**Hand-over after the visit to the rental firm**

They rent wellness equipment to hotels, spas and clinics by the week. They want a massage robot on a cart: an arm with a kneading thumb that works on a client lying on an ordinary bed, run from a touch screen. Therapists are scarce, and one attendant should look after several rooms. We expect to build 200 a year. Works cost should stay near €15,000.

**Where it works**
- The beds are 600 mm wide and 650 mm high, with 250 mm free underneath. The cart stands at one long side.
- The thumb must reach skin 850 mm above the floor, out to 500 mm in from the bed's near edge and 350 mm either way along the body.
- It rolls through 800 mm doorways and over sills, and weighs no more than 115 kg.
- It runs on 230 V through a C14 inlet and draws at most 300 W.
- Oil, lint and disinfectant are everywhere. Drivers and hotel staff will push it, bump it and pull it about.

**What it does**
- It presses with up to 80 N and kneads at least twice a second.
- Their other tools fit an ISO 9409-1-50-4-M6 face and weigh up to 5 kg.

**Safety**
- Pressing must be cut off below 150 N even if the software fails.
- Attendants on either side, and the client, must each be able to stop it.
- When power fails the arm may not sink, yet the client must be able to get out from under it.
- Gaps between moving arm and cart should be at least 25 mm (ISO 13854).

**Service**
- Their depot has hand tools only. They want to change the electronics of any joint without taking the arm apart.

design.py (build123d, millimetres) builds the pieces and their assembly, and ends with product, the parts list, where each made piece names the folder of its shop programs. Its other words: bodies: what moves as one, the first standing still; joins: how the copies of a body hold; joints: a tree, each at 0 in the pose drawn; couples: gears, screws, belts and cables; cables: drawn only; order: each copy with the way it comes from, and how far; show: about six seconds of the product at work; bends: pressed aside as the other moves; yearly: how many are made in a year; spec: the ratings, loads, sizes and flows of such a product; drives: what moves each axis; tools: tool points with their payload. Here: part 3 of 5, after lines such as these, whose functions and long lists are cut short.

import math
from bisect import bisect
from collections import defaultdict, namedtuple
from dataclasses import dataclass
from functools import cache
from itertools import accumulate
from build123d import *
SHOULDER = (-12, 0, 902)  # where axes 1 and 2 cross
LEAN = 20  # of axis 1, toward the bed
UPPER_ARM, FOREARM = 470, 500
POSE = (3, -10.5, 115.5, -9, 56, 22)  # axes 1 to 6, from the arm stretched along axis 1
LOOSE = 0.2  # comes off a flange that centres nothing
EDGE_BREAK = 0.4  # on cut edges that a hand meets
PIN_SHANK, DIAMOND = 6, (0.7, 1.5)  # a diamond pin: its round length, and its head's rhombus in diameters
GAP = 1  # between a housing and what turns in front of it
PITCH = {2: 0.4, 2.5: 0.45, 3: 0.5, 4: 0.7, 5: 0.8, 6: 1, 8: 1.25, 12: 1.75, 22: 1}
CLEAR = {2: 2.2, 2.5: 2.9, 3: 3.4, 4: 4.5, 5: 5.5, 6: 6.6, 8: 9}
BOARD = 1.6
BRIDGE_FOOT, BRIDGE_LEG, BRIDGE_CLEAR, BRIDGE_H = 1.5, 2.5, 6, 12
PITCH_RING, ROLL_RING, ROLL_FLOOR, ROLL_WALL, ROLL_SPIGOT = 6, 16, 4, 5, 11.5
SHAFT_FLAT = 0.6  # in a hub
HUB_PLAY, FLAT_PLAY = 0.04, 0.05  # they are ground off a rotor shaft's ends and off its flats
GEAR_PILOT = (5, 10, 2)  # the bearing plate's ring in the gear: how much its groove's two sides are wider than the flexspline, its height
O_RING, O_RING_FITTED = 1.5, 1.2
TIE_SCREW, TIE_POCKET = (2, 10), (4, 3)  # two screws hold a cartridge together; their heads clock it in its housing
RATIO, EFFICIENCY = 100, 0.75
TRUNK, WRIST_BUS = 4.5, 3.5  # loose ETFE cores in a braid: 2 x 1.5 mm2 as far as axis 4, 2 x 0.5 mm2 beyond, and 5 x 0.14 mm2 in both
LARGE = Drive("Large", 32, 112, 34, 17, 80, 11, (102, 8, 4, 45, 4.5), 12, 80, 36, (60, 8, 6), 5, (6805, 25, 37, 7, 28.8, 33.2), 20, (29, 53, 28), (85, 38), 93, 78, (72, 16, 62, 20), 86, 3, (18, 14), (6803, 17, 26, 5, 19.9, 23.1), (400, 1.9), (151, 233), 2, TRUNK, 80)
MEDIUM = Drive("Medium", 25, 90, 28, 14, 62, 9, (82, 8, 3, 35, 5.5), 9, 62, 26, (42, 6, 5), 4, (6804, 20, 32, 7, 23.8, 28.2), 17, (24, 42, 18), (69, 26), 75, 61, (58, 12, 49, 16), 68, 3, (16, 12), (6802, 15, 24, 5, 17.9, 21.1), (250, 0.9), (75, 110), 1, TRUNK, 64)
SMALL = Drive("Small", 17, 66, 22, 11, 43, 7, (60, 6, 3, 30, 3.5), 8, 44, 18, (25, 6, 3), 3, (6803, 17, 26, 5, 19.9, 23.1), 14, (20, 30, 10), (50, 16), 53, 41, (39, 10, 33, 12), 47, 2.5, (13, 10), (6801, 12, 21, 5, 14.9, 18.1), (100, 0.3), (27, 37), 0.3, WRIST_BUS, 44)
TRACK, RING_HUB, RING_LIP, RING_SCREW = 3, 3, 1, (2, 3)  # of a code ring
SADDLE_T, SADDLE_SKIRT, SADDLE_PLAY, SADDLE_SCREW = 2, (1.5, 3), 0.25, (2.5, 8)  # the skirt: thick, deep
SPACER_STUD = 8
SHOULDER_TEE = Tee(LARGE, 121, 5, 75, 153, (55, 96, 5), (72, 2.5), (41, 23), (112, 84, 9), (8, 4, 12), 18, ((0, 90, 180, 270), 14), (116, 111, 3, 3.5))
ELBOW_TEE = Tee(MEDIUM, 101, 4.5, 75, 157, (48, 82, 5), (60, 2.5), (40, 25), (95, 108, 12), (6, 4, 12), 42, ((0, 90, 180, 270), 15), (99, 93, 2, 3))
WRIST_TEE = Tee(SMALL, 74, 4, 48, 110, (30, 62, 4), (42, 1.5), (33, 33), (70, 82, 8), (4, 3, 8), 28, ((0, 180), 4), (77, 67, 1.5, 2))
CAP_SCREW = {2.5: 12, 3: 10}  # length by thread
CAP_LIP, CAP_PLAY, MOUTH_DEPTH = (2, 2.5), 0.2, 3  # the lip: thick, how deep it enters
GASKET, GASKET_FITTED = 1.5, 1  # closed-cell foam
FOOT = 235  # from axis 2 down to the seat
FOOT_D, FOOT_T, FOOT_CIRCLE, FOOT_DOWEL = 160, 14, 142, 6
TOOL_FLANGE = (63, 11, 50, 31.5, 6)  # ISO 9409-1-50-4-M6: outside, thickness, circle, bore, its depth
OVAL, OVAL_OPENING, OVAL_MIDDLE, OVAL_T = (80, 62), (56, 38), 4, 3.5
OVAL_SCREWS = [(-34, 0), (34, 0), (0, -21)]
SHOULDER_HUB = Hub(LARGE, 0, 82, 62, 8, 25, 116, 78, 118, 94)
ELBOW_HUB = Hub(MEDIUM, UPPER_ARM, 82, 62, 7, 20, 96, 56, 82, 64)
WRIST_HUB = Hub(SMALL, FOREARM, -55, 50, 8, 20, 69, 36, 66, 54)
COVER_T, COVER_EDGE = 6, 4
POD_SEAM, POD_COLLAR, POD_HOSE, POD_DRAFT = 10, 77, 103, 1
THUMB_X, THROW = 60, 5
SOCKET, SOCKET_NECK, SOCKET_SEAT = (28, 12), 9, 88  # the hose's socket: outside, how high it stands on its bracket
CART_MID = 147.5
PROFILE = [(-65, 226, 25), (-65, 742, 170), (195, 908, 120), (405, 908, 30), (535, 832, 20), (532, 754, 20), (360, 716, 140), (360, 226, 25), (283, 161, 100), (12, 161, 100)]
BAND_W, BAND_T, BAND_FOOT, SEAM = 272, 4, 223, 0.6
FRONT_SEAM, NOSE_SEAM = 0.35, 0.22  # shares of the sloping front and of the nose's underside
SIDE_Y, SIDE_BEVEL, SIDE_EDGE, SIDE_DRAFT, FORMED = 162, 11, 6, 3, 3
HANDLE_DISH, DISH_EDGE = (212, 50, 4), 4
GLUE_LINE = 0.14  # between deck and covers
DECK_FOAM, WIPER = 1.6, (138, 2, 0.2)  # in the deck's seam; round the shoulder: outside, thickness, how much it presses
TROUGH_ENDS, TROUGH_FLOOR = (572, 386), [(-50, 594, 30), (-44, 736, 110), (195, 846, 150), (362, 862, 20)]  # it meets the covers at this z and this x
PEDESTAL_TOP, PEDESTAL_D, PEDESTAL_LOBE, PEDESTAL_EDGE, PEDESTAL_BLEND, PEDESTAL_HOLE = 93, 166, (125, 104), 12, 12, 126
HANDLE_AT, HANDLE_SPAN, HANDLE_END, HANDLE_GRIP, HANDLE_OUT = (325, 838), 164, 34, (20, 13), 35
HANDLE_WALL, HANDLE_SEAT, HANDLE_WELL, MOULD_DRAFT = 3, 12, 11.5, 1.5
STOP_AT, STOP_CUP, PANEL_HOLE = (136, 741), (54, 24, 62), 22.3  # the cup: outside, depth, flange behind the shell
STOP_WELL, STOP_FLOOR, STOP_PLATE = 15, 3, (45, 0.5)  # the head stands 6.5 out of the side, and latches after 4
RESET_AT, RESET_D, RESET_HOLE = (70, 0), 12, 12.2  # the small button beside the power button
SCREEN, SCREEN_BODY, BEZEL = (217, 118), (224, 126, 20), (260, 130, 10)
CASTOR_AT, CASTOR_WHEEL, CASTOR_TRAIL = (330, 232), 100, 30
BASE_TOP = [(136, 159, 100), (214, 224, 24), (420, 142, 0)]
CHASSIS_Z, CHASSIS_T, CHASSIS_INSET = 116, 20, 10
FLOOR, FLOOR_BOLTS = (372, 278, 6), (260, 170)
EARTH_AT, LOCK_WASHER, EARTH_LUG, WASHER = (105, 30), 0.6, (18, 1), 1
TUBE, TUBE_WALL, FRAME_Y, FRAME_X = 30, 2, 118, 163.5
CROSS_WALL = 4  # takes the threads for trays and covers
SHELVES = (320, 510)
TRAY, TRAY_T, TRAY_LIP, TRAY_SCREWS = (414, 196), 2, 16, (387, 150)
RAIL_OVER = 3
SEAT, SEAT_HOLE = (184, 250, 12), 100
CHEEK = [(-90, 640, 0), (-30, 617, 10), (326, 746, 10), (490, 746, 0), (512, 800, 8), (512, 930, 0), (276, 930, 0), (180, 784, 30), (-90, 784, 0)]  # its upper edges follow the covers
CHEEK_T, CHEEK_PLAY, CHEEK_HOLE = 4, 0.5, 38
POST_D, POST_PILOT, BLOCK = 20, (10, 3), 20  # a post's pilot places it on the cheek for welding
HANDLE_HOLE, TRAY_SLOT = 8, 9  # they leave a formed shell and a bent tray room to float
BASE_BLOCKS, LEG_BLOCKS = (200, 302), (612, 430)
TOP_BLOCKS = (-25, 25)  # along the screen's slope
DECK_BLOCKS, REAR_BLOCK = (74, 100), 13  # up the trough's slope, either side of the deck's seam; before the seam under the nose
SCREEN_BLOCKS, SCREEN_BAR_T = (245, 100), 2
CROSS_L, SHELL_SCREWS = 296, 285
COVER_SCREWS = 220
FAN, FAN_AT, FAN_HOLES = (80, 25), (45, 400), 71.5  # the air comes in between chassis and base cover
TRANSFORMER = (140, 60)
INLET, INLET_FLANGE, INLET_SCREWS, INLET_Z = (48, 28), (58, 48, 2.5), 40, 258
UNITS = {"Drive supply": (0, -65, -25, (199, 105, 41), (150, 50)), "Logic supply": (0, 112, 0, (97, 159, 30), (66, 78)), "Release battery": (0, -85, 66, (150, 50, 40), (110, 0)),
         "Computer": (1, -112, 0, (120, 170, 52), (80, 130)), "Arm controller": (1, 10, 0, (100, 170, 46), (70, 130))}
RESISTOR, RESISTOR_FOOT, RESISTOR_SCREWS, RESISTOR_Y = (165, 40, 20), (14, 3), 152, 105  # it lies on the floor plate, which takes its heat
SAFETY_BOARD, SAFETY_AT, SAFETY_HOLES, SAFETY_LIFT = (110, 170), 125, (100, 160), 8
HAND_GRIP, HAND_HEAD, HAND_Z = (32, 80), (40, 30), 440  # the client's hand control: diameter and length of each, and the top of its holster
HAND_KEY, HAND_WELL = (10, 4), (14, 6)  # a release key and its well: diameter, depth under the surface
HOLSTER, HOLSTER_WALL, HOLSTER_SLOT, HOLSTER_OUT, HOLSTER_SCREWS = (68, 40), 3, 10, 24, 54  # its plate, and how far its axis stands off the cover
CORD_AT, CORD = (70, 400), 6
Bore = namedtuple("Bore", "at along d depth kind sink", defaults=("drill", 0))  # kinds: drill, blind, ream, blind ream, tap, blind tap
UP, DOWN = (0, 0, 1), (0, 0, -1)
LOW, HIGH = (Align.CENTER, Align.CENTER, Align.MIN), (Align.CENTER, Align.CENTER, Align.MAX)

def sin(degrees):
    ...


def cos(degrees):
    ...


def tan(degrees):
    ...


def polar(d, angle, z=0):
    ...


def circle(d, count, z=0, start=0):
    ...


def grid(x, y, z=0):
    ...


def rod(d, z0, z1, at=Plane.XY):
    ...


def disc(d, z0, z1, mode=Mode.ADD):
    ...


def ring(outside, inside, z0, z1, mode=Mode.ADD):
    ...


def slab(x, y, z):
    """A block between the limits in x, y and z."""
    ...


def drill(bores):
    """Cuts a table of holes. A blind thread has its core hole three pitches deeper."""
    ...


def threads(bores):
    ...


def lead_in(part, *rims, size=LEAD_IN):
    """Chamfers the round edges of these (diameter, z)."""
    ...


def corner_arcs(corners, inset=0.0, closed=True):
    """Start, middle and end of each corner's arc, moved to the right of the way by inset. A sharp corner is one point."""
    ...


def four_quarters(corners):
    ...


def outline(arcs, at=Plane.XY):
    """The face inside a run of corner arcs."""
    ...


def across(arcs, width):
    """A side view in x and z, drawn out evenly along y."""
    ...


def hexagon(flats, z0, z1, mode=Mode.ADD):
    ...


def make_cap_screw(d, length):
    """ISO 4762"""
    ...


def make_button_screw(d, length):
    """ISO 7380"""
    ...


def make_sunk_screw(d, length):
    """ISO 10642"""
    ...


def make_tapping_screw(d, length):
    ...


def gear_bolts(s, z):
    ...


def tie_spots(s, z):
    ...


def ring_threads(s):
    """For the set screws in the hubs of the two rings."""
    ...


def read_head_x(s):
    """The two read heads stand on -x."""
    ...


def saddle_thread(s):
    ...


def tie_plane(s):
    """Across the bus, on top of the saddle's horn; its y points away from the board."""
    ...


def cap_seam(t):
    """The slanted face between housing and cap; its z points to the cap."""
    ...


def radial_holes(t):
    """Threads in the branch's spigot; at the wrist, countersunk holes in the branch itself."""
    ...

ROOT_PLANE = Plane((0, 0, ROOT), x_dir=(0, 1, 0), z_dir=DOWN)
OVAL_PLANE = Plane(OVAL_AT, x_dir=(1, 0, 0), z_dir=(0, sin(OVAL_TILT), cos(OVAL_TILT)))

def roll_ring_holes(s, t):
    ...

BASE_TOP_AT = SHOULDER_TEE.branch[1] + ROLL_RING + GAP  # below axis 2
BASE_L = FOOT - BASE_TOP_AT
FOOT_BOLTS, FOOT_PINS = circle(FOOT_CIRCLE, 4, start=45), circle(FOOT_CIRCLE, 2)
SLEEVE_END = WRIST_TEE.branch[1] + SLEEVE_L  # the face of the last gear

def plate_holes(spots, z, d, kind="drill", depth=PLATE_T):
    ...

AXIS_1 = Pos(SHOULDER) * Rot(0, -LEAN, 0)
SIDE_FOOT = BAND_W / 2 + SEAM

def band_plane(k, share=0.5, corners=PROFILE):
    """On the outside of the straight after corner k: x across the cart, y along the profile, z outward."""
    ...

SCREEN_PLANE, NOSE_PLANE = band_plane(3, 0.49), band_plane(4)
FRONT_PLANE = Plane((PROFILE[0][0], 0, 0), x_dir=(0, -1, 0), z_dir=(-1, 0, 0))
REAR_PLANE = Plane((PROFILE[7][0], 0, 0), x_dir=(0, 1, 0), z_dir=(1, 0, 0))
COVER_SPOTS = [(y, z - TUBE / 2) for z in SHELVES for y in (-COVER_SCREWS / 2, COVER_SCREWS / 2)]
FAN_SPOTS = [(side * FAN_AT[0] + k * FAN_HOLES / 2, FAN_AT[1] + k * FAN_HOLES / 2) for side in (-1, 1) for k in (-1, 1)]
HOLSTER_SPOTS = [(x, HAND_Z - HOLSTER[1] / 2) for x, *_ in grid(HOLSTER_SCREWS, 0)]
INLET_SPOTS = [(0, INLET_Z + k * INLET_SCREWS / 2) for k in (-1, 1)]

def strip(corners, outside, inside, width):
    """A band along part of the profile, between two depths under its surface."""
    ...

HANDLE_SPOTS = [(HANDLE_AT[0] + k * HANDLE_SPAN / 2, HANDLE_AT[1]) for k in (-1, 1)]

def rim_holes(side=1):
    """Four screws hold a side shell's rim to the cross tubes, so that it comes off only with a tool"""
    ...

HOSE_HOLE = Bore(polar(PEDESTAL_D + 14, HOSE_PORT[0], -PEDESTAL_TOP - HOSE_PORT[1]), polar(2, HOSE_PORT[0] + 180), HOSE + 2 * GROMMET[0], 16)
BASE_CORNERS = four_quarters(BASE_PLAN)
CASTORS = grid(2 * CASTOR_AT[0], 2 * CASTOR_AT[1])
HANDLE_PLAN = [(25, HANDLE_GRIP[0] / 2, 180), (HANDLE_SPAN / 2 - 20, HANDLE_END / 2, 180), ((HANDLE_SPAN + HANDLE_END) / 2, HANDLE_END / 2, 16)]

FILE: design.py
def handle_form(inset):
    """A bow on two round feet, or with inset the room inside it; z stands out from the cart's side."""
    end, foot = (HANDLE_SPAN + HANDLE_END) / 2 + 6, (HANDLE_SPAN - HANDLE_END) / 2 - 10
    with BuildPart() as part:
        extrude(outline(corner_arcs(four_quarters(HANDLE_PLAN), inset)), HANDLE_OUT, dir=UP)
        draft(part.faces().filter_by(lambda f: abs(f.normal_at().Z) < 0.01), Plane.XY, MOULD_DRAFT)
        add(across(corner_arcs([(-end, -9, 0), (-end, HANDLE_OUT - 18, 0), (-foot, HANDLE_OUT, 120), (foot, HANDLE_OUT, 120), (end, HANDLE_OUT - 18, 0), (end, -9, 0)], inset), 60), mode=Mode.INTERSECT)
        upper = part.faces().filter_by(lambda f: f.normal_at().Z > 0.3)
        fillet([e for f in upper for e in f.edges() if sum(e in g.edges() for g in upper) == 1], 5 - inset)
    return part.part


def handle_arch():
    """The room for the fingers."""
    foot, high = (HANDLE_SPAN - HANDLE_END) / 2, HANDLE_OUT - HANDLE_GRIP[1]
    return across(corner_arcs([(-foot - 2, 0, 0), (10 - foot, high, 18), (foot - 10, high, 18), (foot + 2, 0, 0)]), 60)


def handle_wells(more=0.0):
    """The wells for the screws' heads, or with more the bosses round them."""
    r, high = HANDLE_WELL / 2 + more, HANDLE_OUT - HANDLE_SEAT + more
    return [Solid.make_cone(r, r + high * tan(MOULD_DRAFT), high, Plane((x, 0, HANDLE_SEAT - more))) for x, *_ in grid(HANDLE_SPAN, 0)]


@cache
def handle_room():
    """Hollow from behind"""
    legs = [Solid.make_cone(HANDLE_WELL / 2 + 0.5, HANDLE_WELL / 2 + 0.5 + HANDLE_SEAT * tan(MOULD_DRAFT), HANDLE_SEAT, Plane(at)) for at in grid(HANDLE_SPAN, 0)]
    return handle_form(HANDLE_WALL).cut(*handle_wells(HANDLE_WALL - 0.5), *legs)


def handle_pins():
    return [Solid.make_cone(CLEAR[6] / 2 + HANDLE_SEAT * tan(MOULD_DRAFT), CLEAR[6] / 2, HANDLE_SEAT, Plane(at)) for at in grid(HANDLE_SPAN, 0)]


@cache
def make_handle():
    with BuildPart() as part:
        add(handle_form(0))
        add([handle_room(), handle_arch(), *handle_wells(), *handle_pins()], mode=Mode.SUBTRACT)
    return part.part


@cache
def make_stop_cup():
    """Flush with the side shell; its skirt backs onto the cheek when the button is struck."""
    d, depth, flange = STOP_CUP
    with BuildPart() as part:
        disc(d, 0, -depth)
        disc(flange, -FORMED, -FORMED - 2)
        add(Solid.make_cone(STOP_PLATE[0] / 2 + 0.5, d / 2 - 2, STOP_WELL, Plane.XY.offset(-STOP_WELL)), mode=Mode.SUBTRACT)
        fillet(part.edges().group_by(Axis.Z)[-1].sort_by(SortBy.RADIUS)[0], 1)
        disc(d - 10, -STOP_WELL - STOP_FLOOR, -depth, Mode.SUBTRACT)
        disc(PANEL_HOLE, 0, -depth, Mode.SUBTRACT)
    return part.part


@cache
def make_hand_control():
    """The client holds it: a stop button on top, and two sunk keys, one for each hand, that together free the wrist"""
    (grip, long), (head, high) = HAND_GRIP, HAND_HEAD
    with BuildPart() as part:
        disc(grip, 0, -long)
        disc(head, 0, high)
        disc(18, high, high + 6)
        disc(30, high + 6, high + 16)
        fillet(part.edges().group_by(Axis.Z)[-1] + part.edges().group_by(Axis.Z)[0], 5)
        for at in (Plane((-head / 2, 0, high / 2), z_dir=(1, 0, 0)), Plane((grip / 2, 0, high / 2 - long), z_dir=(-1, 0, 0))):
            add(rod(HAND_WELL[0], 0, HAND_WELL[1], at), mode=Mode.SUBTRACT)
            add(rod(*HAND_KEY, HAND_WELL[1], at))
    return part.part


@cache
def make_holster():
    """The hand control hangs in it by its head; the cord passes the slot"""
    (wide, high), bore = HOLSTER, HAND_GRIP[0] + 1
    with BuildPart() as part:
        disc(bore + 2 * HOLSTER_WALL, 0, -high)
        add([slab((HOLSTER_OUT - HOLSTER_WALL, HOLSTER_OUT), (-wide / 2, wide / 2), (0, -high)), slab((0, HOLSTER_OUT), (-bore / 3, bore / 3), (0, -high))])
        disc(bore, 0, -high, Mode.SUBTRACT)
        add(slab((0, -bore), (-HOLSTER_SLOT / 2, HOLSTER_SLOT / 2), (0, -high)), mode=Mode.SUBTRACT)
        drill([Bore((HOLSTER_OUT, y, z - HAND_Z), (-1, 0, 0), CLEAR[4], HOLSTER_WALL) for y, z in HOLSTER_SPOTS])
    return part.part


@cache
def make_cord_gland():
    """M12 x 1.5"""
    with BuildPart() as part:
        disc(12, -8, 5.5)
        hexagon(15, 0, 3.5)
        disc(16.8, 5.5, 16)
        add(Solid.make_cone(8.4, 6, 6, Plane.XY.offset(16)))
        disc(CORD, -8, 22, Mode.SUBTRACT)
    return part.part


@cache
def make_gland_nut():
    """ISO 4035"""
    with BuildPart() as part:
        hexagon(18, 0, 6)
        disc(12, 0, 6, Mode.SUBTRACT)
    return part.part


@cache
def make_castor_stem():
    with BuildPart() as part:
        disc(12, CHASSIS_Z, CHASSIS_Z + CHASSIS_T - 2)
        with BuildSketch(Plane.XY.offset(CHASSIS_Z)):
            RegularPolygon(12, 6, major_radius=False)
        extrude(amount=-5)
        disc(14, CHASSIS_Z - 5, CHASSIS_Z - 45)
    return part.part


CASTOR_AXLE = Plane((CASTOR_TRAIL, 0, CASTOR_WHEEL / 2), x_dir=(1, 0, 0), z_dir=(0, 1, 0))


@cache
def make_castor_fork():
    with BuildPart() as part:
        disc(36, CHASSIS_Z - 5.2, CASTOR_WHEEL - 4)
        disc(25, CASTOR_WHEEL, CASTOR_WHEEL / 2)
        add(rod(CASTOR_WHEEL - 8, -12.5, 12.5, CASTOR_AXLE))
        with BuildSketch(Plane.XZ):  # brake pedal
            Polygon((CASTOR_TRAIL + 38, 66), (CASTOR_TRAIL + 38, 50), (CASTOR_TRAIL + 72, 40), (CASTOR_TRAIL + 72, 46), align=None)
        extrude(amount=11, both=True)
        add([rod(14.2, CHASSIS_Z, CHASSIS_Z - 45.2), rod(12.2, -13, 13, CASTOR_AXLE)] + [rod(CASTOR_WHEEL + 3, k * 12.6, k * 40, CASTOR_AXLE) for k in (-1, 1)], mode=Mode.SUBTRACT)
    return part.part


@cache
def make_castor_wheels():
    with BuildPart() as part:
        for k in (-1, 1):
            disc(CASTOR_WHEEL - 22, k * 13, k * 35)
        fillet(part.edges().filter_by(lambda e: abs(e.center().Z) > 34), 3)
        disc(12, -13, 13)
    return part.part


@cache
def make_castor_tyre():
    with BuildPart() as part:
        ring(CASTOR_WHEEL, CASTOR_WHEEL - 22, 13.5, 33)
        fillet(part.edges().filter_by(GeomType.CIRCLE).group_by(SortBy.RADIUS)[-1], 5)
    return part.part


@cache
def make_stop_button():
    """z = 0 is the panel's face."""
    with BuildPart() as part:
        disc(30, 11, 21)
        fillet(part.edges().sort_by(Axis.Z)[-1], 5)
        disc(18, 5, 11)
        disc(29, 0, 5)
        disc(22, 0, -14)
        disc(20, -14, -40)
    return part.part


@cache
def make_power_button():
    with BuildPart() as part:
        disc(28, 0, 2)
        disc(19, 2, 3)
        disc(22, 0, -14)
        disc(20, -14, -30)
    return part.part


@cache
def make_reset_button():
    """M12 x 1.5"""
    with BuildPart() as part:
        disc(RESET_D + 3, 0, 1.5)
        disc(RESET_D - 3, 1.5, 2)
        disc(RESET_D, 0, -12)
        disc(RESET_D - 2, -12, -22)
    return part.part


@cache
def make_panel_nut():
    with BuildPart() as part:
        hexagon(26, 0, -4)
        disc(22, 0, -4, Mode.SUBTRACT)
    return part.part


@cache
def make_screen():
    with BuildPart() as part:
        with BuildSketch():
            RectangleRounded(SCREEN[0] - 0.8, SCREEN[1] - 0.8, 3)
        extrude(amount=-BAND_T)
        with Locations((0, 0, -BAND_T)):
            Box(*SCREEN_BODY, align=HIGH)
    return part.part


@cache
def make_screen_bar():
    """Two of them lie behind the screen and carry it"""
    with BuildPart() as part:
        with BuildSketch():
            RectangleRounded(SCREEN_BLOCKS[0] + BLOCK - 4, BLOCK, 2)
            with Locations(grid(SCREEN_BLOCKS[0], 0)):
                Circle(CLEAR[4] / 2, mode=Mode.SUBTRACT)
        extrude(amount=SCREEN_BAR_T)
    return part.part


# ================================================================ Cart: frame and electrics
CHASSIS_TOP = CHASSIS_Z + CHASSIS_T
FLOOR_TOP = CHASSIS_TOP + FLOOR[2]
FLOOR_SPOTS = grid(*FLOOR_BOLTS) + [(0, 0, 0)]
CHASSIS_THREADS = [Bore((x, y, CHASSIS_Z), UP, d, CHASSIS_T, "tap", d + 2 * EDGE_BREAK) for d, spots in ((12, CASTORS), (8, FLOOR_SPOTS)) for x, y, _ in spots]
CHASSIS_HOLES = CHASSIS_THREADS + [Bore((x, y, CHASSIS_Z), UP, CLEAR[4], CHASSIS_T) for x, y, _ in grid(*BASE_BLOCKS) + grid(*LEG_BLOCKS)]


def chassis_outline():
    return outline(corner_arcs(BASE_CORNERS, CHASSIS_INSET))


@cache
def make_chassis():
    with BuildPart() as part:
        extrude(Pos(0, 0, CHASSIS_Z) * chassis_outline(), CHASSIS_T, dir=UP)
        chamfer(part.edges().filter_by(Plane.XY), EDGE_BREAK)
        drill(CHASSIS_HOLES)
    return part.part


EARTH_HOLES = [Bore((EARTH_AT[0], side * EARTH_AT[1], FLOOR[2]), DOWN, 5, FLOOR[2], "tap") for side in (1, -1)]
RESISTOR_HOLES = [Bore((x, RESISTOR_Y, FLOOR[2]), DOWN, 4, FLOOR[2], "tap") for x, *_ in grid(RESISTOR_SCREWS, 0)]


@cache
def make_floor_plate():
    with BuildPart() as part:
        with BuildSketch():
            RectangleRounded(*FLOOR[:2], 5)
            with Locations(FLOOR_SPOTS):
                Circle(CLEAR[8] / 2, mode=Mode.SUBTRACT)
        extrude(amount=FLOOR[2])
        drill(EARTH_HOLES + RESISTOR_HOLES)
    return part.part


@cache
def make_earth_lug():
    length, thick = EARTH_LUG
    with BuildPart() as part:
        disc(10, 0, thick)
        add(slab((0, length), (-2.2, 2.2), (0, thick)))
        add(rod(4, length - 8, length, Plane((0, 0, 2.2), z_dir=(1, 0, 0))))
        disc(5.3, 0, thick, Mode.SUBTRACT)
    return part.part


def square_tube(length, at, wall=TUBE_WALL):
    with BuildSketch(at, mode=Mode.PRIVATE) as profile:
        RectangleRounded(TUBE, TUBE, 1.5 * wall)
        RectangleRounded(TUBE - 2 * wall, TUBE - 2 * wall, 0.5 * wall, mode=Mode.SUBTRACT)
    extrude(profile.sketch, length, dir=at.z_dir)


RAIL_DROP = FOOT + SEAT[2] + TUBE / 2  # from axis 2 to the rails' middle
RAIL_L = (2 * FRAME_X + TUBE + 2 * RAIL_OVER) / cos(LEAN)


def rail_height(x):
    return SHOULDER[2] + (x - SHOULDER[0]) * tan(LEAN) - RAIL_DROP / cos(LEAN)


def upright_length(side):
    return rail_height(CART_MID + side * FRAME_X) - TUBE / 2 / cos(LEAN) - FLOOR_TOP


@cache
def make_upright(side):
    """side -1: front; side 1: rear. Its top is mitred under the rail."""
    with BuildPart() as part:
        square_tube(upright_length(side) + TUBE, Plane.XY)
        split(bisect_by=Plane((0, 0, upright_length(side)), z_dir=(-sin(LEAN), 0, cos(LEAN))), keep=Keep.BOTTOM)
    return part.part


@cache
def make_rail():
    """Along x; both ends are cut plumb."""
    with BuildPart() as part:
        square_tube(RAIL_L + 2 * TUBE, Plane.YZ.offset(-RAIL_L / 2 - TUBE))
        for k in (-1, 1):
            split(bisect_by=Plane((k * RAIL_L / 2, 0, 0), z_dir=(k * cos(LEAN), 0, -k * sin(LEAN))), keep=Keep.BOTTOM)
    return part.part


CROSS_HOLES = [Bore((0, k * TRAY_SCREWS[1] / 2, TUBE / 2), DOWN, 4, CROSS_WALL, "tap") for k in (-1, 1)] + [Bore((TUBE / 2, k * COVER_SCREWS / 2, 0), (-1, 0, 0), 4, CROSS_WALL, "tap") for k in (-1, 1)]
CROSS_HOLES += [Bore((b.at[0] - CART_MID - FRAME_X - TUBE, k * SHELL_SCREWS / 2, 0), (b.along[0], k * b.along[2], 0), 4, BAND_T + CROSS_WALL, "tap") for b in rim_holes()[-1:] for k in (-1, 1)]


@cache
def make_cross_tube():
    with BuildPart() as part:
        square_tube(CROSS_L, Plane.XZ.offset(-CROSS_L / 2), CROSS_WALL)
        drill(CROSS_HOLES)
    return part.part


SEAT_HOLES = plate_holes(FOOT_BOLTS, SEAT[2], 8, "tap", SEAT[2]) + plate_holes(FOOT_PINS[1:], SEAT[2], FOOT_DOWEL, "ream", SEAT[2])
SEAT_HOLES += plate_holes(FOOT_PINS[:1], SEAT[2], FOOT_DOWEL, "blind ream", PIN_SHANK)  # the diamond pin bottoms here


@cache
def make_seat_plate():
    with BuildPart() as part:
        with BuildSketch():
            RectangleRounded(*SEAT[:2], 6)
            Circle(SEAT_HOLE / 2, mode=Mode.SUBTRACT)
        extrude(amount=SEAT[2])
        drill(SEAT_HOLES)
    return part.part


CHEEK_Y = FRAME_Y + TUBE / 2

TOP_BLOCK_SPOTS = [SCREEN_PLANE.from_local_coords((0, v, -BAND_T - BLOCK / 2)) for v in TOP_BLOCKS]
TROUGH_PLANE, REAR_TOP_PLANE = band_plane(1, 0, TROUGH_FLOOR), band_plane(5, NOSE_SEAM)
DECK_BLOCK_SPOTS = {side: TROUGH_PLANE.from_local_coords((0, v, -FORMED - GLUE_LINE - BLOCK / 2)) for side, v in zip((-1, 1), DECK_BLOCKS)}
REAR_BLOCK_SPOT = REAR_TOP_PLANE.from_local_coords((0, REAR_BLOCK, -BAND_T - BLOCK / 2))
BLOCK_SPOTS = [*TOP_BLOCK_SPOTS, *DECK_BLOCK_SPOTS.values(), REAR_BLOCK_SPOT]
POST_L = SIDE_Y - HANDLE_DISH[2] - FORMED - CHEEK_Y - CHEEK_T
POST_HOLE = Bore((0, 0, POST_L), DOWN, 6, 12, "blind tap")


@cache
def make_cheek():
    """Carries a handle, backs the stop button's cup, lies under the edges of front and top cover, and takes the screws of the covers' blocks."""
    with BuildPart() as part:
        extrude(outline(corner_arcs(CHEEK)), CHEEK_T, dir=UP)
        extrude(outline(corner_arcs(PROFILE, BAND_T + CHEEK_PLAY)), CHEEK_T, dir=UP, mode=Mode.INTERSECT)
        drill([Bore((p.X, p.Z, 0), UP, CLEAR[4], CHEEK_T) for p in BLOCK_SPOTS] + [Bore(at, UP, POST_PILOT[0], CHEEK_T) for at in HANDLE_SPOTS] + [Bore(STOP_AT, UP, CHEEK_HOLE, CHEEK_T)])
    return part.part


@cache
def make_handle_post():
    with BuildPart() as part:
        disc(POST_D, 0, POST_L)
        disc(POST_PILOT[0] - LOOSE, 0, -POST_PILOT[1])
        lead_in(part, (POST_PILOT[0] - LOOSE, -POST_PILOT[1]))
        drill([POST_HOLE])
    return part.part


BLOCK_HOLE = Bore((0, 0, 0), UP, 3.3, BLOCK)


@cache
def make_cover_block():
    with BuildPart() as part:
        Box(BLOCK, BLOCK, BLOCK, align=LOW)
        drill([BLOCK_HOLE])
    return part.part


LEG_SLOPE = math.degrees(math.atan2(BASE_TOP[1][1] - BASE_TOP[2][1], BASE_TOP[2][0] - BASE_TOP[1][0]))
LEG_BLOCK_L = BASE_TOP[1][1] - (LEG_BLOCKS[0] / 2 - BASE_TOP[1][0]) * tan(LEG_SLOPE) - FORMED / cos(LEG_SLOPE) - CHASSIS_TOP


@cache
def make_leg_block():
    """Takes the weight of a foot that is set on the base cover."""
    with BuildPart() as part:
        Box(BLOCK, BLOCK, LEG_BLOCK_L + BLOCK, align=LOW)
        split(bisect_by=Plane((0, 0, LEG_BLOCK_L), z_dir=(sin(LEG_SLOPE), 0, cos(LEG_SLOPE))), keep=Keep.BOTTOM)
        drill([BLOCK_HOLE])
    return part.part


TRAY_PROFILE = [(TRAY[1] / 2, TRAY_LIP, 0), (TRAY[1] / 2, 0, 2 * TRAY_T), (-TRAY[1] / 2, 0, 2 * TRAY_T), (-TRAY[1] / 2, TRAY_LIP, 0)]
SAFETY_SCREWS = grid(*SAFETY_HOLES) + grid(SAFETY_HOLES[0], 0)
SAFETY_SPOTS = [(SAFETY_AT + x, y) for x, y, _ in SAFETY_SCREWS]


def unit_spots(name):
    _, x, y, _, screws = UNITS[name]
    return [(x + i, y + j) for i, j, _ in grid(*screws)]


def tray_holes(shelf):
    spots = [p for name in UNITS if UNITS[name][0] == shelf for p in unit_spots(name)]
    return plate_holes(spots, TRAY_T, CLEAR[4]) + plate_holes(SAFETY_SPOTS * shelf, TRAY_T, 4.2)


@cache
def make_tray(shelf):
    with BuildPart() as part:
        add(strip(TRAY_PROFILE, 0, TRAY_T, TRAY[0]).rotate(Axis.Z, 90))
        drill(tray_holes(shelf))
        with BuildSketch(), Locations(grid(*TRAY_SCREWS)):
            SlotOverall(TRAY_SLOT, CLEAR[4])
        extrude(amount=TRAY_T, mode=Mode.SUBTRACT)
    return part.part


def unit_threads(name):
    return [Bore(at, UP, 4, 7, "tap") for at in grid(*UNITS[name][4])]


@cache
def make_unit(name):
    """A boxed unit, with its terminals on a step along one side."""
    long, wide, high = UNITS[name][3]
    with BuildPart() as part:
        Box(long, wide, high, align=LOW)
        fillet(part.edges().filter_by(Axis.Z), 3)
        add(slab((long / 2 - 14, long / 2), (-wide, wide), (0.6 * high, high)), mode=Mode.SUBTRACT)
        drill(unit_threads(name))
    return part.part


@cache
def make_resistor():
    (long, wide, high), (foot, thick) = RESISTOR, RESISTOR_FOOT
    with BuildPart() as part:
        Box(long, wide, thick, align=LOW)
        Box(long - 2 * foot, wide, high, align=LOW)
        with Locations(grid(RESISTOR_SCREWS, 0)):
            Hole(CLEAR[4] / 2)
    return part.part


@cache
def make_safety_board():
    with BuildPart() as part:
        with BuildSketch():
            RectangleRounded(*SAFETY_BOARD, 3)
            with Locations(SAFETY_SCREWS):
                Circle(1.6, mode=Mode.SUBTRACT)
        extrude(amount=BOARD)
    return part.part


@cache
def make_transformer():
    with BuildPart() as part:
        disc(TRANSFORMER[0], 0, TRANSFORMER[1])
        fillet(part.edges().filter_by(GeomType.CIRCLE), 14)
        Hole(CLEAR[8] / 2)
    return part.part


@cache
def make_fan():
    side, deep = FAN
    with BuildPart() as part:
        with BuildSketch():
            RectangleRounded(side, side, 4)
            Circle(side / 2 - 2, mode=Mode.SUBTRACT)
            Circle(16)
            with PolarLocations(side / 4, 7):
                Rectangle(side / 2 - 3, 2)
            with GridLocations(FAN_HOLES, FAN_HOLES, 2, 2):
                Circle(2.15, mode=Mode.SUBTRACT)
        extrude(amount=-deep)
    return part.part


@cache
def make_inlet():
    """IEC 60320 C14 on a flange, with its switch."""
    (wide, high), (*flange, thick) = INLET, INLET_FLANGE
    with BuildPart() as part:
        with BuildSketch():
            RectangleRounded(wide - 0.8, high - 0.8, 2)
        extrude(amount=-26)
        with BuildSketch():
            RectangleRounded(*flange, 6)
            with PolarLocations(INLET_SCREWS / 2, 2, 90):
                Circle(CLEAR[3] / 2, mode=Mode.SUBTRACT)
        extrude(amount=thick)
        add(slab((12, 22), (-7.5, 7.5), (thick, thick + 3)))
        add(slab((-21, 3.5), (-8.2, 8.2), (thick, -15)), mode=Mode.SUBTRACT)
    return part.part


# ================================================================ Layout, in the order of assembly
places, bodies, hardware, bushes = defaultdict(list), defaultdict(list), {}, {}
joins, joints, couples, drives, cables = [], [], [], [], []
FLIP = Rot(180, 0, 0)
SCREWS = {"ISO4762": ("Screw M", make_cap_screw), "ISO7380": ("Button screw M", make_button_screw), "ISO10642": ("Sunk screw M", make_sunk_screw), "TAPPING": ("Tapping screw ", make_tapping_screw)}


def point(at, p=(0, 0, 0)):
    return [round(v, 4) for v in (at * Pos(p)).position]


def heading(at, way=UP):
    return [round(v, 6) for v in (at * Pos(way)).position - at.position]


def put(name, at, body):
    places[name].append(at)
    bodies[body].append(f"{name}-{len(places[name])}")
    return bodies[body][-1]


def step(copies, at=Pos(), way=UP, travel=40):
    return {"put": [copies] if isinstance(copies, str) else list(copies), "from": heading(at, way), "travel": travel}


def first(copy):
    return {"put": [copy]}


def group(name, steps, at, way=UP, travel=150):
    return [{"group": name, "steps": steps}, step("@" + name, at, way, travel)]


def join(a, b, how):
    joins.append([a, b, how])
    return a


def screws(standard, d, length, at, spots, body):
    """Screws with their heads toward +z of at, as one step."""
    name = f"{SCREWS[standard][0]}{d}x{length}"
    hardware[name] = {"bought": f"{standard} {'' if standard == 'TAPPING' else 'M'}{d}x{length}", "finish": "blackened steel" if standard == "ISO4762" else "stainless steel"}
    return step([put(name, at * Pos(p), body) for p in spots], at, UP, length + 2)


def lock_nuts(d, at, spots):
    """On screws that come through from +z of at."""
    hardware[f"Lock nut M{d}"] = {"bought": f"ISO10511 M{d}", "finish": "stainless steel"}
    return step([put(f"Lock nut M{d}", at * Pos(p) * FLIP, "cart") for p in spots], at, DOWN, 10)


def from_aside(move):
    """The same step, led in from the open side of the frame."""
    return {"put": move["put"], "path": [[0, 0, move["travel"] + 50], [0, -300, 0]]}


def screws_in(standard, d, length, at, bores, body):
    """A screw at the mouth of each hole, one a step."""
    return [screws(standard, d, length, at * Plane(b.at, z_dir=-Vector(b.along)).location, [(0, 0, 0)], body) for b in bores]


def set_screw(name, size, spot, at, body):
    """Its socket lies at spot, and faces +x of at."""
    hardware[name] = {"bought": "ISO4026 M{}x{}".format(*size)}
    return step(put(name, at * Plane(spot, z_dir=(1, 0, 0)).location, body), at, (1, 0, 0), size[1] + 1)


def dowel(d, length, at, body, seat):
    hardware[f"Dowel {d}x{length}"] = {"bought": f"ISO2338 {d}x{length}"}
    return step(join(put(f"Dowel {d}x{length}", at, body), seat, "press"), at, UP, length)


def diamond_pin(d, length, at, pitch_circle, body, seat):
    """It stands in the face at, on +x of a pilot."""
    name = f"Dowel {d}x{length}"
    hardware[name] = {"bought": f"hardened diamond locating pin {d} x {length}, shank p6, head f7", "material": "steel", "finish": "steel", "grams": round(0.005 * d * d * length, 1)}
    return step(join(put(name, at * Pos(pitch_circle / 2, 0, -PIN_SHANK), body), seat, "press"), at, UP, length)


def spacers(d, length, stud, at, spots, body):
    name = f"Spacer M{d}x{length}"
    hardware[name] = {"bought": f"hexagon spacer M{d} x {length}, male and female", "material": "brass", "finish": "brass", "grams": round(0.15 * length, 1),
                      "threads": [{"male": True, "d": d, "pitch": PITCH[d], "from": [0, 0, 0], "to": [0, 0, -stud]}, *threads([Bore((0, 0, length), DOWN, d, 9, "tap")])]}
    return step([put(name, at * Pos(p), body) for p in spots], at, UP, stud + 2)


def hinge(name, on, moves, at, axis=UP, **more):
    joints.append({"name": name, "type": "hinge", "on": on, "moves": moves, "at": point(at), "axis": heading(at, axis), **more})


# ---- Axes
TURRET = AXIS_1 * Rot(0, 0, POSE[0])
UPPER = TURRET * Rot(0, -POSE[1], 0)
ELBOW = UPPER * Pos(0, 0, UPPER_ARM) * Rot(0, -POSE[2], 0)
FORE = ELBOW * Rot(0, 0, POSE[3])
WRIST = FORE * Pos(0, 0, FOREARM) * Rot(0, -POSE[4], 0)
TOOL = WRIST * Rot(0, 0, POSE[5])
LINKS = ("cart", "shoulder", "upper arm", "elbow", "forearm", "wrist", "tool")
Joint = namedtuple("Joint", "name frame axis limits speed drive case output at clock")  # at: the cartridge's place; clock: its output's
PITCHING = (0, -1, 0)
J2_AT = Plane((0, SHOULDER_TEE.offset, 0), (0, 0, -1), (0, 1, 0)).location
J3_AT = Plane((0, ELBOW_TEE.offset, 0), (0, 0, 1), (0, 1, 0)).location
J5_AT = Plane((0, -WRIST_TEE.offset, 0), (0, 0, 1), (0, -1, 0)).location
AXES = J1, J2, J3, J4, J5, J6 = (
    Joint("base", TURRET, UP, (-175, 175), 120, LARGE, "cart", "shoulder", AXIS_1 * Pos(0, 0, -BASE_TOP_AT), TURRET * Pos(0, 0, -BASE_TOP_AT)),
    Joint("shoulder", UPPER, PITCHING, (-130, 130), 120, LARGE, "shoulder", "upper arm", TURRET * J2_AT, UPPER * J2_AT * Rot(0, 0, 180)),
    Joint("elbow", ELBOW, PITCHING, (-150, 150), 120, MEDIUM, "elbow", "upper arm", ELBOW * J3_AT, UPPER * Pos(0, 0, UPPER_ARM) * J3_AT),
    Joint("forearm roll", FORE, UP, (-175, 175), 180, MEDIUM, "forearm", "elbow", FORE * ROOT_PLANE.location, ELBOW * ROOT_PLANE.location),
    Joint("wrist pitch", WRIST, PITCHING, (-120, 120), 180, SMALL, "wrist", "forearm", WRIST * J5_AT, FORE * Pos(0, 0, FOREARM) * J5_AT),
    Joint("tool roll", TOOL, UP, (-50, 190), 180, SMALL, "wrist", "tool", WRIST * Pos(0, 0, SLEEVE_END) * Rot(0, 0, 180), TOOL * Pos(0, 0, SLEEVE_END)),
)
for axis, angle, on, moves in zip(AXES, POSE, LINKS, LINKS[1:]):
    hinge(axis.name, on, moves, axis.frame, axis.axis, range=[limit - angle for limit in axis.limits])


def saddle(j):
    """Once the bus is through a joint's tube and plugged, it is made fast over the board."""
    s, top = j.drive, j.at * Pos(0, 0, j.drive.tube_end) * FLIP
    seat, tie = put(f"{s.name} cable saddle", top, j.case), put("Trunk tie" if s.bus == TRUNK else "Wrist bus tie", top * tie_plane(s).location, j.case)
    return [step(seat, top, UP, 10), screws("ISO4762", *SADDLE_SCREW, top * Pos(0, 0, SADDLE_T - BRIDGE_H), [saddle_thread(s).at], j.case), {"put": [join(tie, seat, "tie")], "in_place": "tied"}]


def cartridge(j, tee=None):
    """Builds a joint's drive aside, and screws it into its housing. Under a cap, spacers take the place of the board's screws.
    Pin and cable tube are pressed into the gear on the bench, over a hollow anvil in the empty flexspline; the gear then goes over its wave generator.
    Bridge, code rings, board and brake are only screwed, and come off from behind while the joint stays in the arm."""
    s, rotor, back = j.drive, j.name + " rotor", j.at * FLIP
    turned = j.at * Rot(0, 0, -45)  # the shaft's flat faces a slot of the skirt, where a key reaches the set screw
    fixed = lambda piece, at=j.at: put(f"{s.name} {piece}", at, j.case)
    turning = lambda piece, at=turned: put(f"{s.name} {piece}", at, rotor)
    output = lambda piece, at=j.clock: put(f"{s.name} {piece}", at, j.output)
    case, plate, stator, shaft, magnets = fixed("motor case"), fixed("bearing plate"), fixed("stator"), turning("rotor shaft"), turning("rotor")
    bearings = [[fixed("bearing outer", j.at * Pos(0, 0, z)), join(turning("bearing inner", j.at * Pos(0, 0, z)), shaft, "press")] for z in (s.front_bearing, s.rear_bearing)]
    join(bearings[0][0], plate, "glue")  # the rear one slides in its seat, on the wave spring
    flexspline, cam = output("flexspline"), join(turning("wave generator"), shaft, "glue")
    hub, tube = output("output bearing inner"), join(output("cable tube"), flexspline, "press")
    on_board, tail = back * Pos(0, 0, -s.board_face), j.at * Pos(0, 0, s.tube_end)
    board, bridge, (motor_x, output_x) = fixed("drive board", on_board), fixed("cable bridge", on_board * Pos(0, 0, BOARD)), read_head_x(s)
    heads = [join(put("Read head", on_board * at, j.case), board, "solder") for at in (Pos(motor_x, 0, 0) * FLIP, Pos(output_x, 0, BOARD))]
    tube_bearing = [join(fixed("tube bearing outer", tail), bridge, "glue"), output("tube bearing inner", tail)]
    posts = {a: polar(s.post_circle, a, BRIDGE_FOOT * bool(a % 180) - s.board_top) for a in (0, 90, 180, 270)}
    spaced, (on_flat, on_tube) = tee.scallops[0] if tee else (), (Vector(b.at) for b in ring_threads(s))
    gear = [{"put": [hub, flexspline, fixed("output bearing outer"), fixed("lip seal"), fixed("circular spline")]},
            diamond_pin(s.dowel, 10 if j in (J1, J4, J6) else 18, j.clock * Pos(0, 0, GAP), s.output_bolts[0], j.output, hub), step(tube, j.at, UP, 135)]
    steps = [
        first(case),
        step(join(stator, case, "glue"), j.at, UP, 60),
        step(fixed("wave spring"), j.at, UP, 60),
        *group(rotor, [first(shaft), step(join(magnets, shaft, "glue"), j.at, UP, 70), step(bearings[0], j.at, UP, 25), step(bearings[1], j.at, DOWN, 35)], j.at, UP, 90),
        step(plate, j.at, UP, 25),
        step(fixed("O-ring", j.at * Pos(0, 0, GEAR_PILOT[2] + O_RING_FITTED / 2 - s.gear_l)), j.at, UP, 15),
        step([cam, turning("shaft seal")], j.at, UP, 20),
        *group(j.name + " gear", gear, j.at, UP, 135),
        screws("ISO4762", *TIE_SCREW, back, tie_spots(s, -s.seat), j.case),
        step([fixed("brake"), turning("brake disc")], j.at, DOWN, 45),
        screws("ISO4762", s.screw, s.brake[3], back, circle(s.brake[2], 3, -s.brake_end - s.screw - 0.2), j.case),
        step(turning("motor code ring"), j.at, DOWN, 25),
        set_screw("Ring set screw", RING_SCREW, on_flat - Vector(SHAFT_FLAT + FLAT_PLAY, 0), turned, rotor),
        *group(j.name + " board", [first(board), step(heads[0], j.at, UP, 5), step(heads[1], j.at, DOWN, 5)], j.at, DOWN, 20),
        step(output("output code ring"), j.at, DOWN, 15),
        set_screw("Ring set screw", RING_SCREW, on_tube, j.clock, j.output),
        *group(j.name + " bridge", [first(bridge), step(tube_bearing, j.at, DOWN, 8)], j.at, DOWN, 15),
        *([screws("ISO4762", s.screw, 8, back, [p for a, p in posts.items() if a not in spaced], j.case)] if len(spaced) < 4 else []),
        *([spacers(s.screw, tee.spacer, SPACER_STUD - 1, back, [posts[a] for a in spaced], j.case)] if tee else saddle(j)),
    ]
    sense = 1 if LINKS.index(j.output) > LINKS.index(j.case) else -1
    joints.append({"name": rotor, "type": "hinge", "on": j.case, "moves": rotor, "at": point(j.at), "axis": heading(j.frame, j.axis)})
    couples.append({"follows": rotor, "drive": j.name, "ratio": -sense * RATIO, "between": [cam, flexspline], "unit": True})
    drives.append({"joint": j.name, "by": [stator, magnets], "rated": s.rated, "peak": s.gear_limits[1], "speed": j.speed, "brake": True})
    return [*group(j.name + " cartridge", steps, j.at, UP, 170), screws("ISO4762", *s.bolts[2:4], j.at, gear_bolts(s, -s.bolts[4]), j.case)]


def output_screws(j, length, z):
    d, count, thread = j.drive.output_bolts
    return screws("ISO4762", thread, length, j.clock, circle(d, count, z, 180 / count), j.output)


def output_ring(name, j):
    """The ring on a gear's output, over its bush."""
    bushes[j.name], chrome = put(f"{j.drive.name} cable bush", j.clock, j.output), put(name, j.clock, j.output)
    return [step(join(bushes[j.name], chrome, "glue"), j.at, UP, 10), step(chrome, j.at, UP, 20)]


def grommet(j):
    """It makes the bus fast where it leaves the output."""
    return step(join(put(f"{j.drive.name} bus grommet", j.clock, j.output), bushes[j.name], "press"), j.at, UP, 10)


def pitch_joint(name, j, t):
    """A housing with its cartridge and chrome ring."""
    return [first(put(f"{name} housing", j.at, j.case)), *cartridge(j, t), *output_ring(f"{name} ring", j)]


def hub_screws(j, h):
    """They hold a link to an output."""
    return output_screws(j, h.bolt, GAP + PITCH_RING + h.floor)


def close_joint(name, j, t, h):
    """Gasket, cap and cover, once the bus is threaded and plugged."""
    lid, seam = j.clock * Pos(0, 0, GAP + PITCH_RING + h.width), j.at * cap_seam(t).location
    return [*saddle(j), grommet(j), step(join(put(f"{name} gasket", seam, j.case), f"{name} housing-1", "glue"), j.at, DOWN, 80),
            {"put": [put(f"{name} cap", j.at, j.case)], "path": [heading(seam, (0, 0, MOUTH_DEPTH + GASKET_FITTED)), heading(j.at, (0, 0, -80))]},
            screws("ISO4762", j.drive.screw, CAP_SCREW[j.drive.screw], j.at * FLIP, [polar(j.drive.post_circle, a, t.length - t.scallops[1]) for a in t.scallops[0]], j.case),
            step(put(f"{name} cover", lid, j.output), lid, UP, 10), screws("ISO4762", 3, 8, lid, circle(h.screws, 2, COVER_T - 3.5, 90), j.output)]


def roll_ring(name, j, length):
    return [*output_ring(name, j), output_screws(j, length, GAP + ROLL_FLOOR), grommet(j)]


def radial_screws(j, t):
    return screws_in("ISO10642", *t.radial[1:], j.clock, [b for b in roll_ring_holes(j.drive, t) if b.sink], j.output)


# ---- Cart
MID = Pos(CART_MID, 0, 0)
SIDES = {1: Plane.XZ.location, -1: Plane.XZ.location * FLIP}  # z points out of that side


def side_place(side, x, z, y):
    return Pos(x, -side * y, z) * SIDES[side]


def undercarriage():
    steps = [first(put("Chassis", MID, "cart"))]
    for k, spot in enumerate(CASTORS, 1):
        at = MID * Pos(spot) * Rot(0, 0, math.copysign(40 if spot[0] > 0 else 140, spot[1]))
        axle = at * CASTOR_AXLE.location
        hinge(f"swivel {k}", "cart", f"fork {k}", at)
        hinge(f"wheel {k}", f"fork {k}", f"wheels {k}", axle)
        steps.append(step([put("Castor stem", at, "cart"), put("Castor fork", at, f"fork {k}"), put("Castor wheels", axle, f"wheels {k}"), put("Castor tyre", axle, f"wheels {k}"), put("Castor tyre", axle * FLIP, f"wheels {k}")], way=DOWN, travel=22))
    return steps


def base_cover():
    steps = []
    for side, half, at in ((1, "near base cover", MID), (-1, "far base cover", MID * Rot(0, 0, 180))):
        cover = put("Base cover", at, "cart")
        spots = [(name, end, Pos(end * x / 2, -y / 2, CHASSIS_TOP)) for name, (x, y) in (("Cover block", BASE_BLOCKS), ("Leg block", LEG_BLOCKS)) for end in (-1, 1)]
        blocks = [join(put(name, at * spot * Rot(0, 0, 90 - 90 * end), "cart"), cover, "glue") for name, end, spot in spots]
        steps += [{"group": half, "steps": [first(cover), step(blocks, way=DOWN, travel=60)]}, {"put": ["@" + half], "path": [[0, 0, 28], [0, -side * 320, 0]]}]
    return steps + [screws("TAPPING", 4.2, 32, MID * FLIP, grid(*BASE_BLOCKS, -CHASSIS_Z) + grid(*LEG_BLOCKS, -CHASSIS_Z), "cart")]


def frame():
    """All seams are MAG fillet welds. The threads in seat, cross tubes and handle posts are cut after welding, from one jig."""
    floor, steps = put("Floor plate", MID * Pos(0, 0, CHASSIS_TOP), "cart"), []
    uprights = {(end, side): join(put("Rear upright" if end > 0 else "Front upright", MID * Pos(end * FRAME_X, -side * FRAME_Y, FLOOR_TOP), "cart"), floor, "weld") for end in (-1, 1) for side in SIDES}
    rails = {side: put("Rail", Pos(CART_MID, -side * FRAME_Y, rail_height(CART_MID)) * Rot(0, -LEAN, 0), "cart") for side in SIDES}
    seat = put("Seat plate", AXIS_1 * Pos(0, 0, -FOOT - SEAT[2]), "cart")
    steps += [first(floor), step(uprights.values()), step(rails.values()), step(seat)]
    for end in (-1, 1):
        tubes = [put("Cross tube", MID * Rot(0, 0, 90 - 90 * end) * Pos(FRAME_X + TUBE, 0, z - TUBE / 2), "cart") for z in SHELVES]
        joins.extend([tube, uprights[end, side], "weld"] for tube in tubes for side in SIDES)
        steps.append(step(tubes, way=(end, 0, 0)))
    for side, rail in rails.items():
        cheek = put("Cheek", Plane.XZ.offset(side * CHEEK_Y - CHEEK_T * (side < 0)).location, "cart")
        joins.extend([rail, other, "weld"] for other in (uprights[-1, side], uprights[1, side], seat, cheek))
        steps += [step(cheek, SIDES[side]), step([join(put("Handle post", side_place(side, *spot, CHEEK_Y + CHEEK_T), "cart"), cheek, "weld") for spot in HANDLE_SPOTS], SIDES[side])]
    steps = group("frame", steps, Pos(), UP, 100) + [from_aside(screws("ISO4762", 8, 25, MID * Pos(0, 0, FLOOR_TOP), grid(*FLOOR_BOLTS), "cart"))]
    return steps, seat


def unit_place(name):
    shelf, x, y, *_ = UNITS[name]
    return MID * Pos(x, y, SHELVES[shelf] + TRAY_T)


SAFETY_PLACE = MID * Pos(SAFETY_AT, 0, SHELVES[1] + SAFETY_LIFT)
RESISTOR_PLACE = MID * Pos(0, RESISTOR_Y, FLOOR_TOP)
EARTH_PLACES = [MID * Pos(*b.at[:2], FLOOR_TOP + LOCK_WASHER) for b in EARTH_HOLES]


def electrics():
    stack = (("Lock washer", -LOCK_WASHER), ("Earth lug", 0), ("Washer", EARTH_LUG[1]))
    steps = [from_aside(step([put(name, at * Pos(0, 0, z), "cart") for at in EARTH_PLACES])) for name, z in stack]
    steps += [from_aside(screws("ISO4762", 5, 8, at, [(0, 0, EARTH_LUG[1] + WASHER)], "cart")) for at in EARTH_PLACES]
    steps += [{"put": [put("Transformer", MID * Pos(0, 0, FLOOR_TOP), "cart")], "path": [[0, 0, 110], [0, -300, 0]]}, screws("ISO4762", 8, 80, MID, [(0, 0, FLOOR_TOP + TRANSFORMER[1])], "cart")]
    steps += [{"put": [put("Brake resistor", RESISTOR_PLACE, "cart")], "path": [[0, 0, 20], [0, 300, 0]]}, screws("ISO7380", 4, 8, RESISTOR_PLACE, grid(RESISTOR_SCREWS, 0, RESISTOR_FOOT[1]), "cart")]
    for shelf, name in enumerate(("Power tray", "Control tray")):
        at = MID * Pos(0, 0, SHELVES[shelf])
        tray, units = put(name, at, "cart"), [unit for unit in UNITS if UNITS[unit][0] == shelf]
        loaded = [first(tray)]
        if shelf:
            loaded += [step([join(put("Standoff", at * Pos(p), "cart"), tray, "press") for p in SAFETY_SPOTS], way=DOWN, travel=10), step(put("Safety board", SAFETY_PLACE, "cart")), screws("ISO4762", 3, 6, SAFETY_PLACE * Pos(0, 0, BOARD), SAFETY_SCREWS, "cart")]
        loaded += [step([put(unit, unit_place(unit), "cart") for unit in units]), screws("ISO7380", 4, 6, at * FLIP, [(x, -y) for unit in units for x, y in unit_spots(unit)], "cart")]
        steps += [{"group": name.lower(), "steps": loaded}, {"put": ["@" + name.lower()], "path": [[0, 0, 4], [450, 0, 0]]}, from_aside(screws("ISO7380", 4, 6, at, grid(*TRAY_SCREWS, TRAY_T), "cart"))]
    return steps


def button(name, at, panel):
    return [step(put(name, at, "cart"), at, UP, 45), step(put("Panel nut", at * Pos(0, 0, -panel), "cart"), at, DOWN, 40)]


def stop_place(side):
    return side_place(side, *STOP_AT, SIDE_Y - STOP_WELL + STOP_PLATE[1])


HAND_PLACE, CORD_PLACE = Pos(PROFILE[0][0] - HOLSTER_OUT, 0, HAND_Z), FRONT_PLANE.location * Pos(CORD_AT)
RESET_PLACE = NOSE_PLANE.location * Pos(RESET_AT)


def block_places(under, *spots):
    """Bonded blocks that lie against the cheeks, their holes pointing outward."""
    return [Pos(0, -side * (CHEEK_Y - BLOCK), 0) * Plane(p, under.y_dir, (0, -side, 0)).location for side in SIDES for p in spots]


def block_screws(blocks):
    """Through the cheeks, before the side shells go on."""
    return [screws("TAPPING", 4.2, 16, at, [(0, 0, BLOCK + CHEEK_T)], "cart") for at in blocks]


DECK_BLOCK_PLACES = {side: block_places(TROUGH_PLANE, spot) for side, spot in DECK_BLOCK_SPOTS.items()}


def deck_half(name, side):
    """A half of the deck with its seals and blocks, built aside."""
    deck = put(name, AXIS_1, "cart")
    wiper = put("Pedestal wiper", AXIS_1 * Pos(0, 0, -PEDESTAL_TOP - FORMED - WIPER[1]) * Rot(0, 0, 90 - 90 * side), "cart")
    steps = [first(deck), step(join(wiper, deck, "glue"), AXIS_1, DOWN, 10)]
    steps.append(step([join(put("Cover block", at, "cart"), deck, "glue") for at in DECK_BLOCK_PLACES[side]], TROUGH_PLANE.location, DOWN, 5))
    if side < 0:
        steps += [step([join(put(f"{end} deck seal", AXIS_1, "cart"), deck, "glue") for end in ("Near", "Far")], AXIS_1, (1, 0, 0), 10),
                  step(join(put("Hose grommet", AXIS_1, "cart"), deck, "snap"), AXIS_1, -Vector(HOSE_HOLE.along), 12)]
    return steps


def covers():
    front, top, rear = (put(name, Pos(), "cart") for name in ("Front cover", "Top cover", "Rear cover"))
    slope, screen, back = band_plane(1).location, SCREEN_PLANE.location, REAR_PLANE.location
    face = FRONT_PLANE.location
    joins.extend([["Front deck-1", front, "glue"], ["Rear deck-1", top, "glue"]])
    holster = [step(put("Holster", HAND_PLACE, "cart"), face), screws("ISO4762", 4, 16, face * Pos(0, 0, HOLSTER_WALL), HOLSTER_SPOTS, "cart"), lock_nuts(4, face * Pos(0, 0, -BAND_T), HOLSTER_SPOTS),
               step(put("Cord gland", CORD_PLACE, "cart"), face, UP, 12), step(put("Gland nut", CORD_PLACE * Pos(0, 0, -BAND_T) * FLIP, "cart"), face, DOWN, 12)]
    steps = group("front", [first(front), step(join(put("Front rim", Pos(), "cart"), front, "glue"), way=(-1, 0, 0)), *group("front deck", deck_half("Front deck", -1), Pos(), (1, 0, 0), 120), *holster], Pos(), (-1, 0, 0), 150)
    steps += [screws("ISO7380", 4, 8, face, COVER_SPOTS, "cart"), *block_screws(DECK_BLOCK_PLACES[-1])]
    fans = [put("Fan", back * Pos(k * FAN_AT[0], FAN_AT[1], -BAND_T), "cart") for k in (-1, 1)]
    blocks, rear_blocks = block_places(SCREEN_PLANE, *TOP_BLOCK_SPOTS), block_places(REAR_TOP_PLANE, REAR_BLOCK_SPOT)
    steps += group("rear", [first(rear), step([join(put("Cover block", at, "cart"), rear, "glue") for at in rear_blocks], REAR_TOP_PLANE.location, DOWN, 5),
                            step(fans, back, DOWN), screws("ISO7380", 4, 35, back, FAN_SPOTS, "cart"), lock_nuts(4, back * Pos(0, 0, -BAND_T - FAN[1]), FAN_SPOTS),
                            step(put("Mains inlet", back * Pos(0, INLET_Z, 0), "cart"), back, UP, 30), screws("ISO7380", 3, 12, back * Pos(0, 0, INLET_FLANGE[2]), INLET_SPOTS, "cart"),
                            lock_nuts(3, back * Pos(0, 0, -BAND_T), INLET_SPOTS)], back, (0, -0.02, 1), 60)
    steps += [screws("ISO7380", 4, 8, back, COVER_SPOTS, "cart"), *block_screws(rear_blocks)]
    behind = screen * Pos(0, 0, -BAND_T) * FLIP
    console = [first(top), step(join(put("Top rim", Pos(), "cart"), top, "glue")), step(join(put("Screen bezel", screen, "cart"), top, "glue"), screen),
               *button("Power button", NOSE_PLANE.location, BAND_T), step(put("Reset button", RESET_PLACE, "cart"), RESET_PLACE, UP, 25), step(put("Gland nut", RESET_PLACE * Pos(0, 0, -BAND_T) * FLIP, "cart"), RESET_PLACE, DOWN, 25),
               step([join(put("Cover block", at, "cart"), top, "glue") for at in blocks + [behind * Pos(p) for p in grid(*SCREEN_BLOCKS)]], screen, DOWN, 5),
               step(put("Screen", screen, "cart"), screen, DOWN, 8), step([put("Screen bar", behind * Pos(p), "cart") for p in grid(0, SCREEN_BLOCKS[1], BLOCK)], screen, DOWN, 5),
               screws("TAPPING", 4.2, 16, behind, grid(*SCREEN_BLOCKS, BLOCK + SCREEN_BAR_T), "cart"), *group("rear deck", deck_half("Rear deck", 1), Pos(), DOWN, 80)]
    steps += [{"group": "console", "steps": console}, {"put": ["@console"], "path": [heading(slope, (0, 4, 0)), heading(AXIS_1, (150, 0, 0)), heading(AXIS_1, (250, 0, 200))]}]
    steps += block_screws(blocks + DECK_BLOCK_PLACES[1])
    for side, name in ((1, "Near side shell"), (-1, "Far side shell")):
        at, out = Plane.XZ.offset(side * SIDE_FOOT).location, SIDES[side]
        shell, handle = put(name, at, "cart"), side_place(side, *HANDLE_AT, SIDE_Y - HANDLE_DISH[2])
        cup, plate = join(put("Stop cup", side_place(side, *STOP_AT, SIDE_Y), "cart"), shell, "glue"), put("Stop plate", stop_place(side) * FLIP, "cart")
        steps += group(name.lower(), [first(shell), step(cup, out, DOWN), step(plate, out), *button("Stop button", stop_place(side), STOP_FLOOR + STOP_PLATE[1])], out, UP, 160)
        steps += [*screws_in("ISO7380", 4, 8, at, rim_holes(side), "cart"), step(put("Handle", handle, "cart"), out), screws("ISO4762", 6, 25, handle, grid(HANDLE_SPAN, 0, HANDLE_SEAT), "cart")]
    return steps + [step(join(put("Hand control", HAND_PLACE, "cart"), "Holster-1", "rests"), travel=HAND_GRIP[1] + 5)]

# ---- Arm
def arm(seat):
    """Each length of the bus is threaded with its plugs on as its link is added. The cartridges of axes 1, 4 and 6 go in with their leads plugged and tied,
    and those of 4 and 6 are drawn up to the board before them. Caps and covers come last."""
    foot = J1.at * Pos(0, 0, -BASE_L)
    steps = [dowel(FOOT_DOWEL, 20, foot * Pos(-FOOT_CIRCLE / 2, 0, -10), "cart", seat), diamond_pin(FOOT_DOWEL, 16, foot, FOOT_CIRCLE, "cart", seat)]  # one places the foot, the other clocks it
    steps += [step(put("Arm base", J1.at, "cart"), J1.at), screws("ISO4762", 8, 25, foot * Pos(0, 0, FOOT_T), FOOT_BOLTS, "cart"), *cartridge(J1), *roll_ring("Base ring", J1, 16)]
    steps += [*group("shoulder", pitch_joint("Shoulder", J2, SHOULDER_TEE), J1.at, UP, 30), *radial_screws(J1, SHOULDER_TEE)]
    steps += [step(put("Upper arm", UPPER, "upper arm"), J2.at, UP, 15), hub_screws(J2, SHOULDER_HUB)]
    steps += [*group("elbow", pitch_joint("Elbow", J3, ELBOW_TEE), J3.at, DOWN, 15), hub_screws(J3, ELBOW_HUB)]
    forearm = [first(put("Forearm", FORE, "forearm")), *cartridge(J4), *roll_ring("Forearm ring", J4, 12)]
    steps += [*group("forearm", forearm, J4.at, DOWN, 20), *radial_screws(J4, ELBOW_TEE)]
    steps += [*group("wrist", pitch_joint("Wrist", J5, WRIST_TEE), J5.at, DOWN, 15), hub_screws(J5, WRIST_HUB)]
    sleeve = [first(put("Wrist sleeve", J6.at, "wrist")), *cartridge(J6), *output_ring("Tool flange", J6), output_screws(J6, 12, GAP + TOOL_FLANGE[1] - TOOL_FLANGE[4]), grommet(J6)]
    steps += [*group("sleeve", sleeve, J6.at, UP, 55), *screws_in("ISO10642", *WRIST_TEE.radial[1:], J5.at, radial_holes(WRIST_TEE), "wrist")]
    steps += [*close_joint("Shoulder", J2, SHOULDER_TEE, SHOULDER_HUB), *close_joint("Elbow", J3, ELBOW_TEE, ELBOW_HUB), *close_joint("Wrist", J5, WRIST_TEE, WRIST_HUB)]
    lid = FORE * OVAL_PLANE.location
    return steps + [step(put("Oval cover", lid, "forearm"), lid, UP, 5), screws("ISO7380", 3, 8, lid * Pos(0, 0, OVAL_T - 1.5), OVAL_SCREWS, "forearm")]


# ---- Pod
THUMB, SOCKET_PLACE = TOOL * Pos(THUMB_X - THROW, 0, 0), TOOL * Pos(POD_HOSE, 0, SOCKET_SEAT)
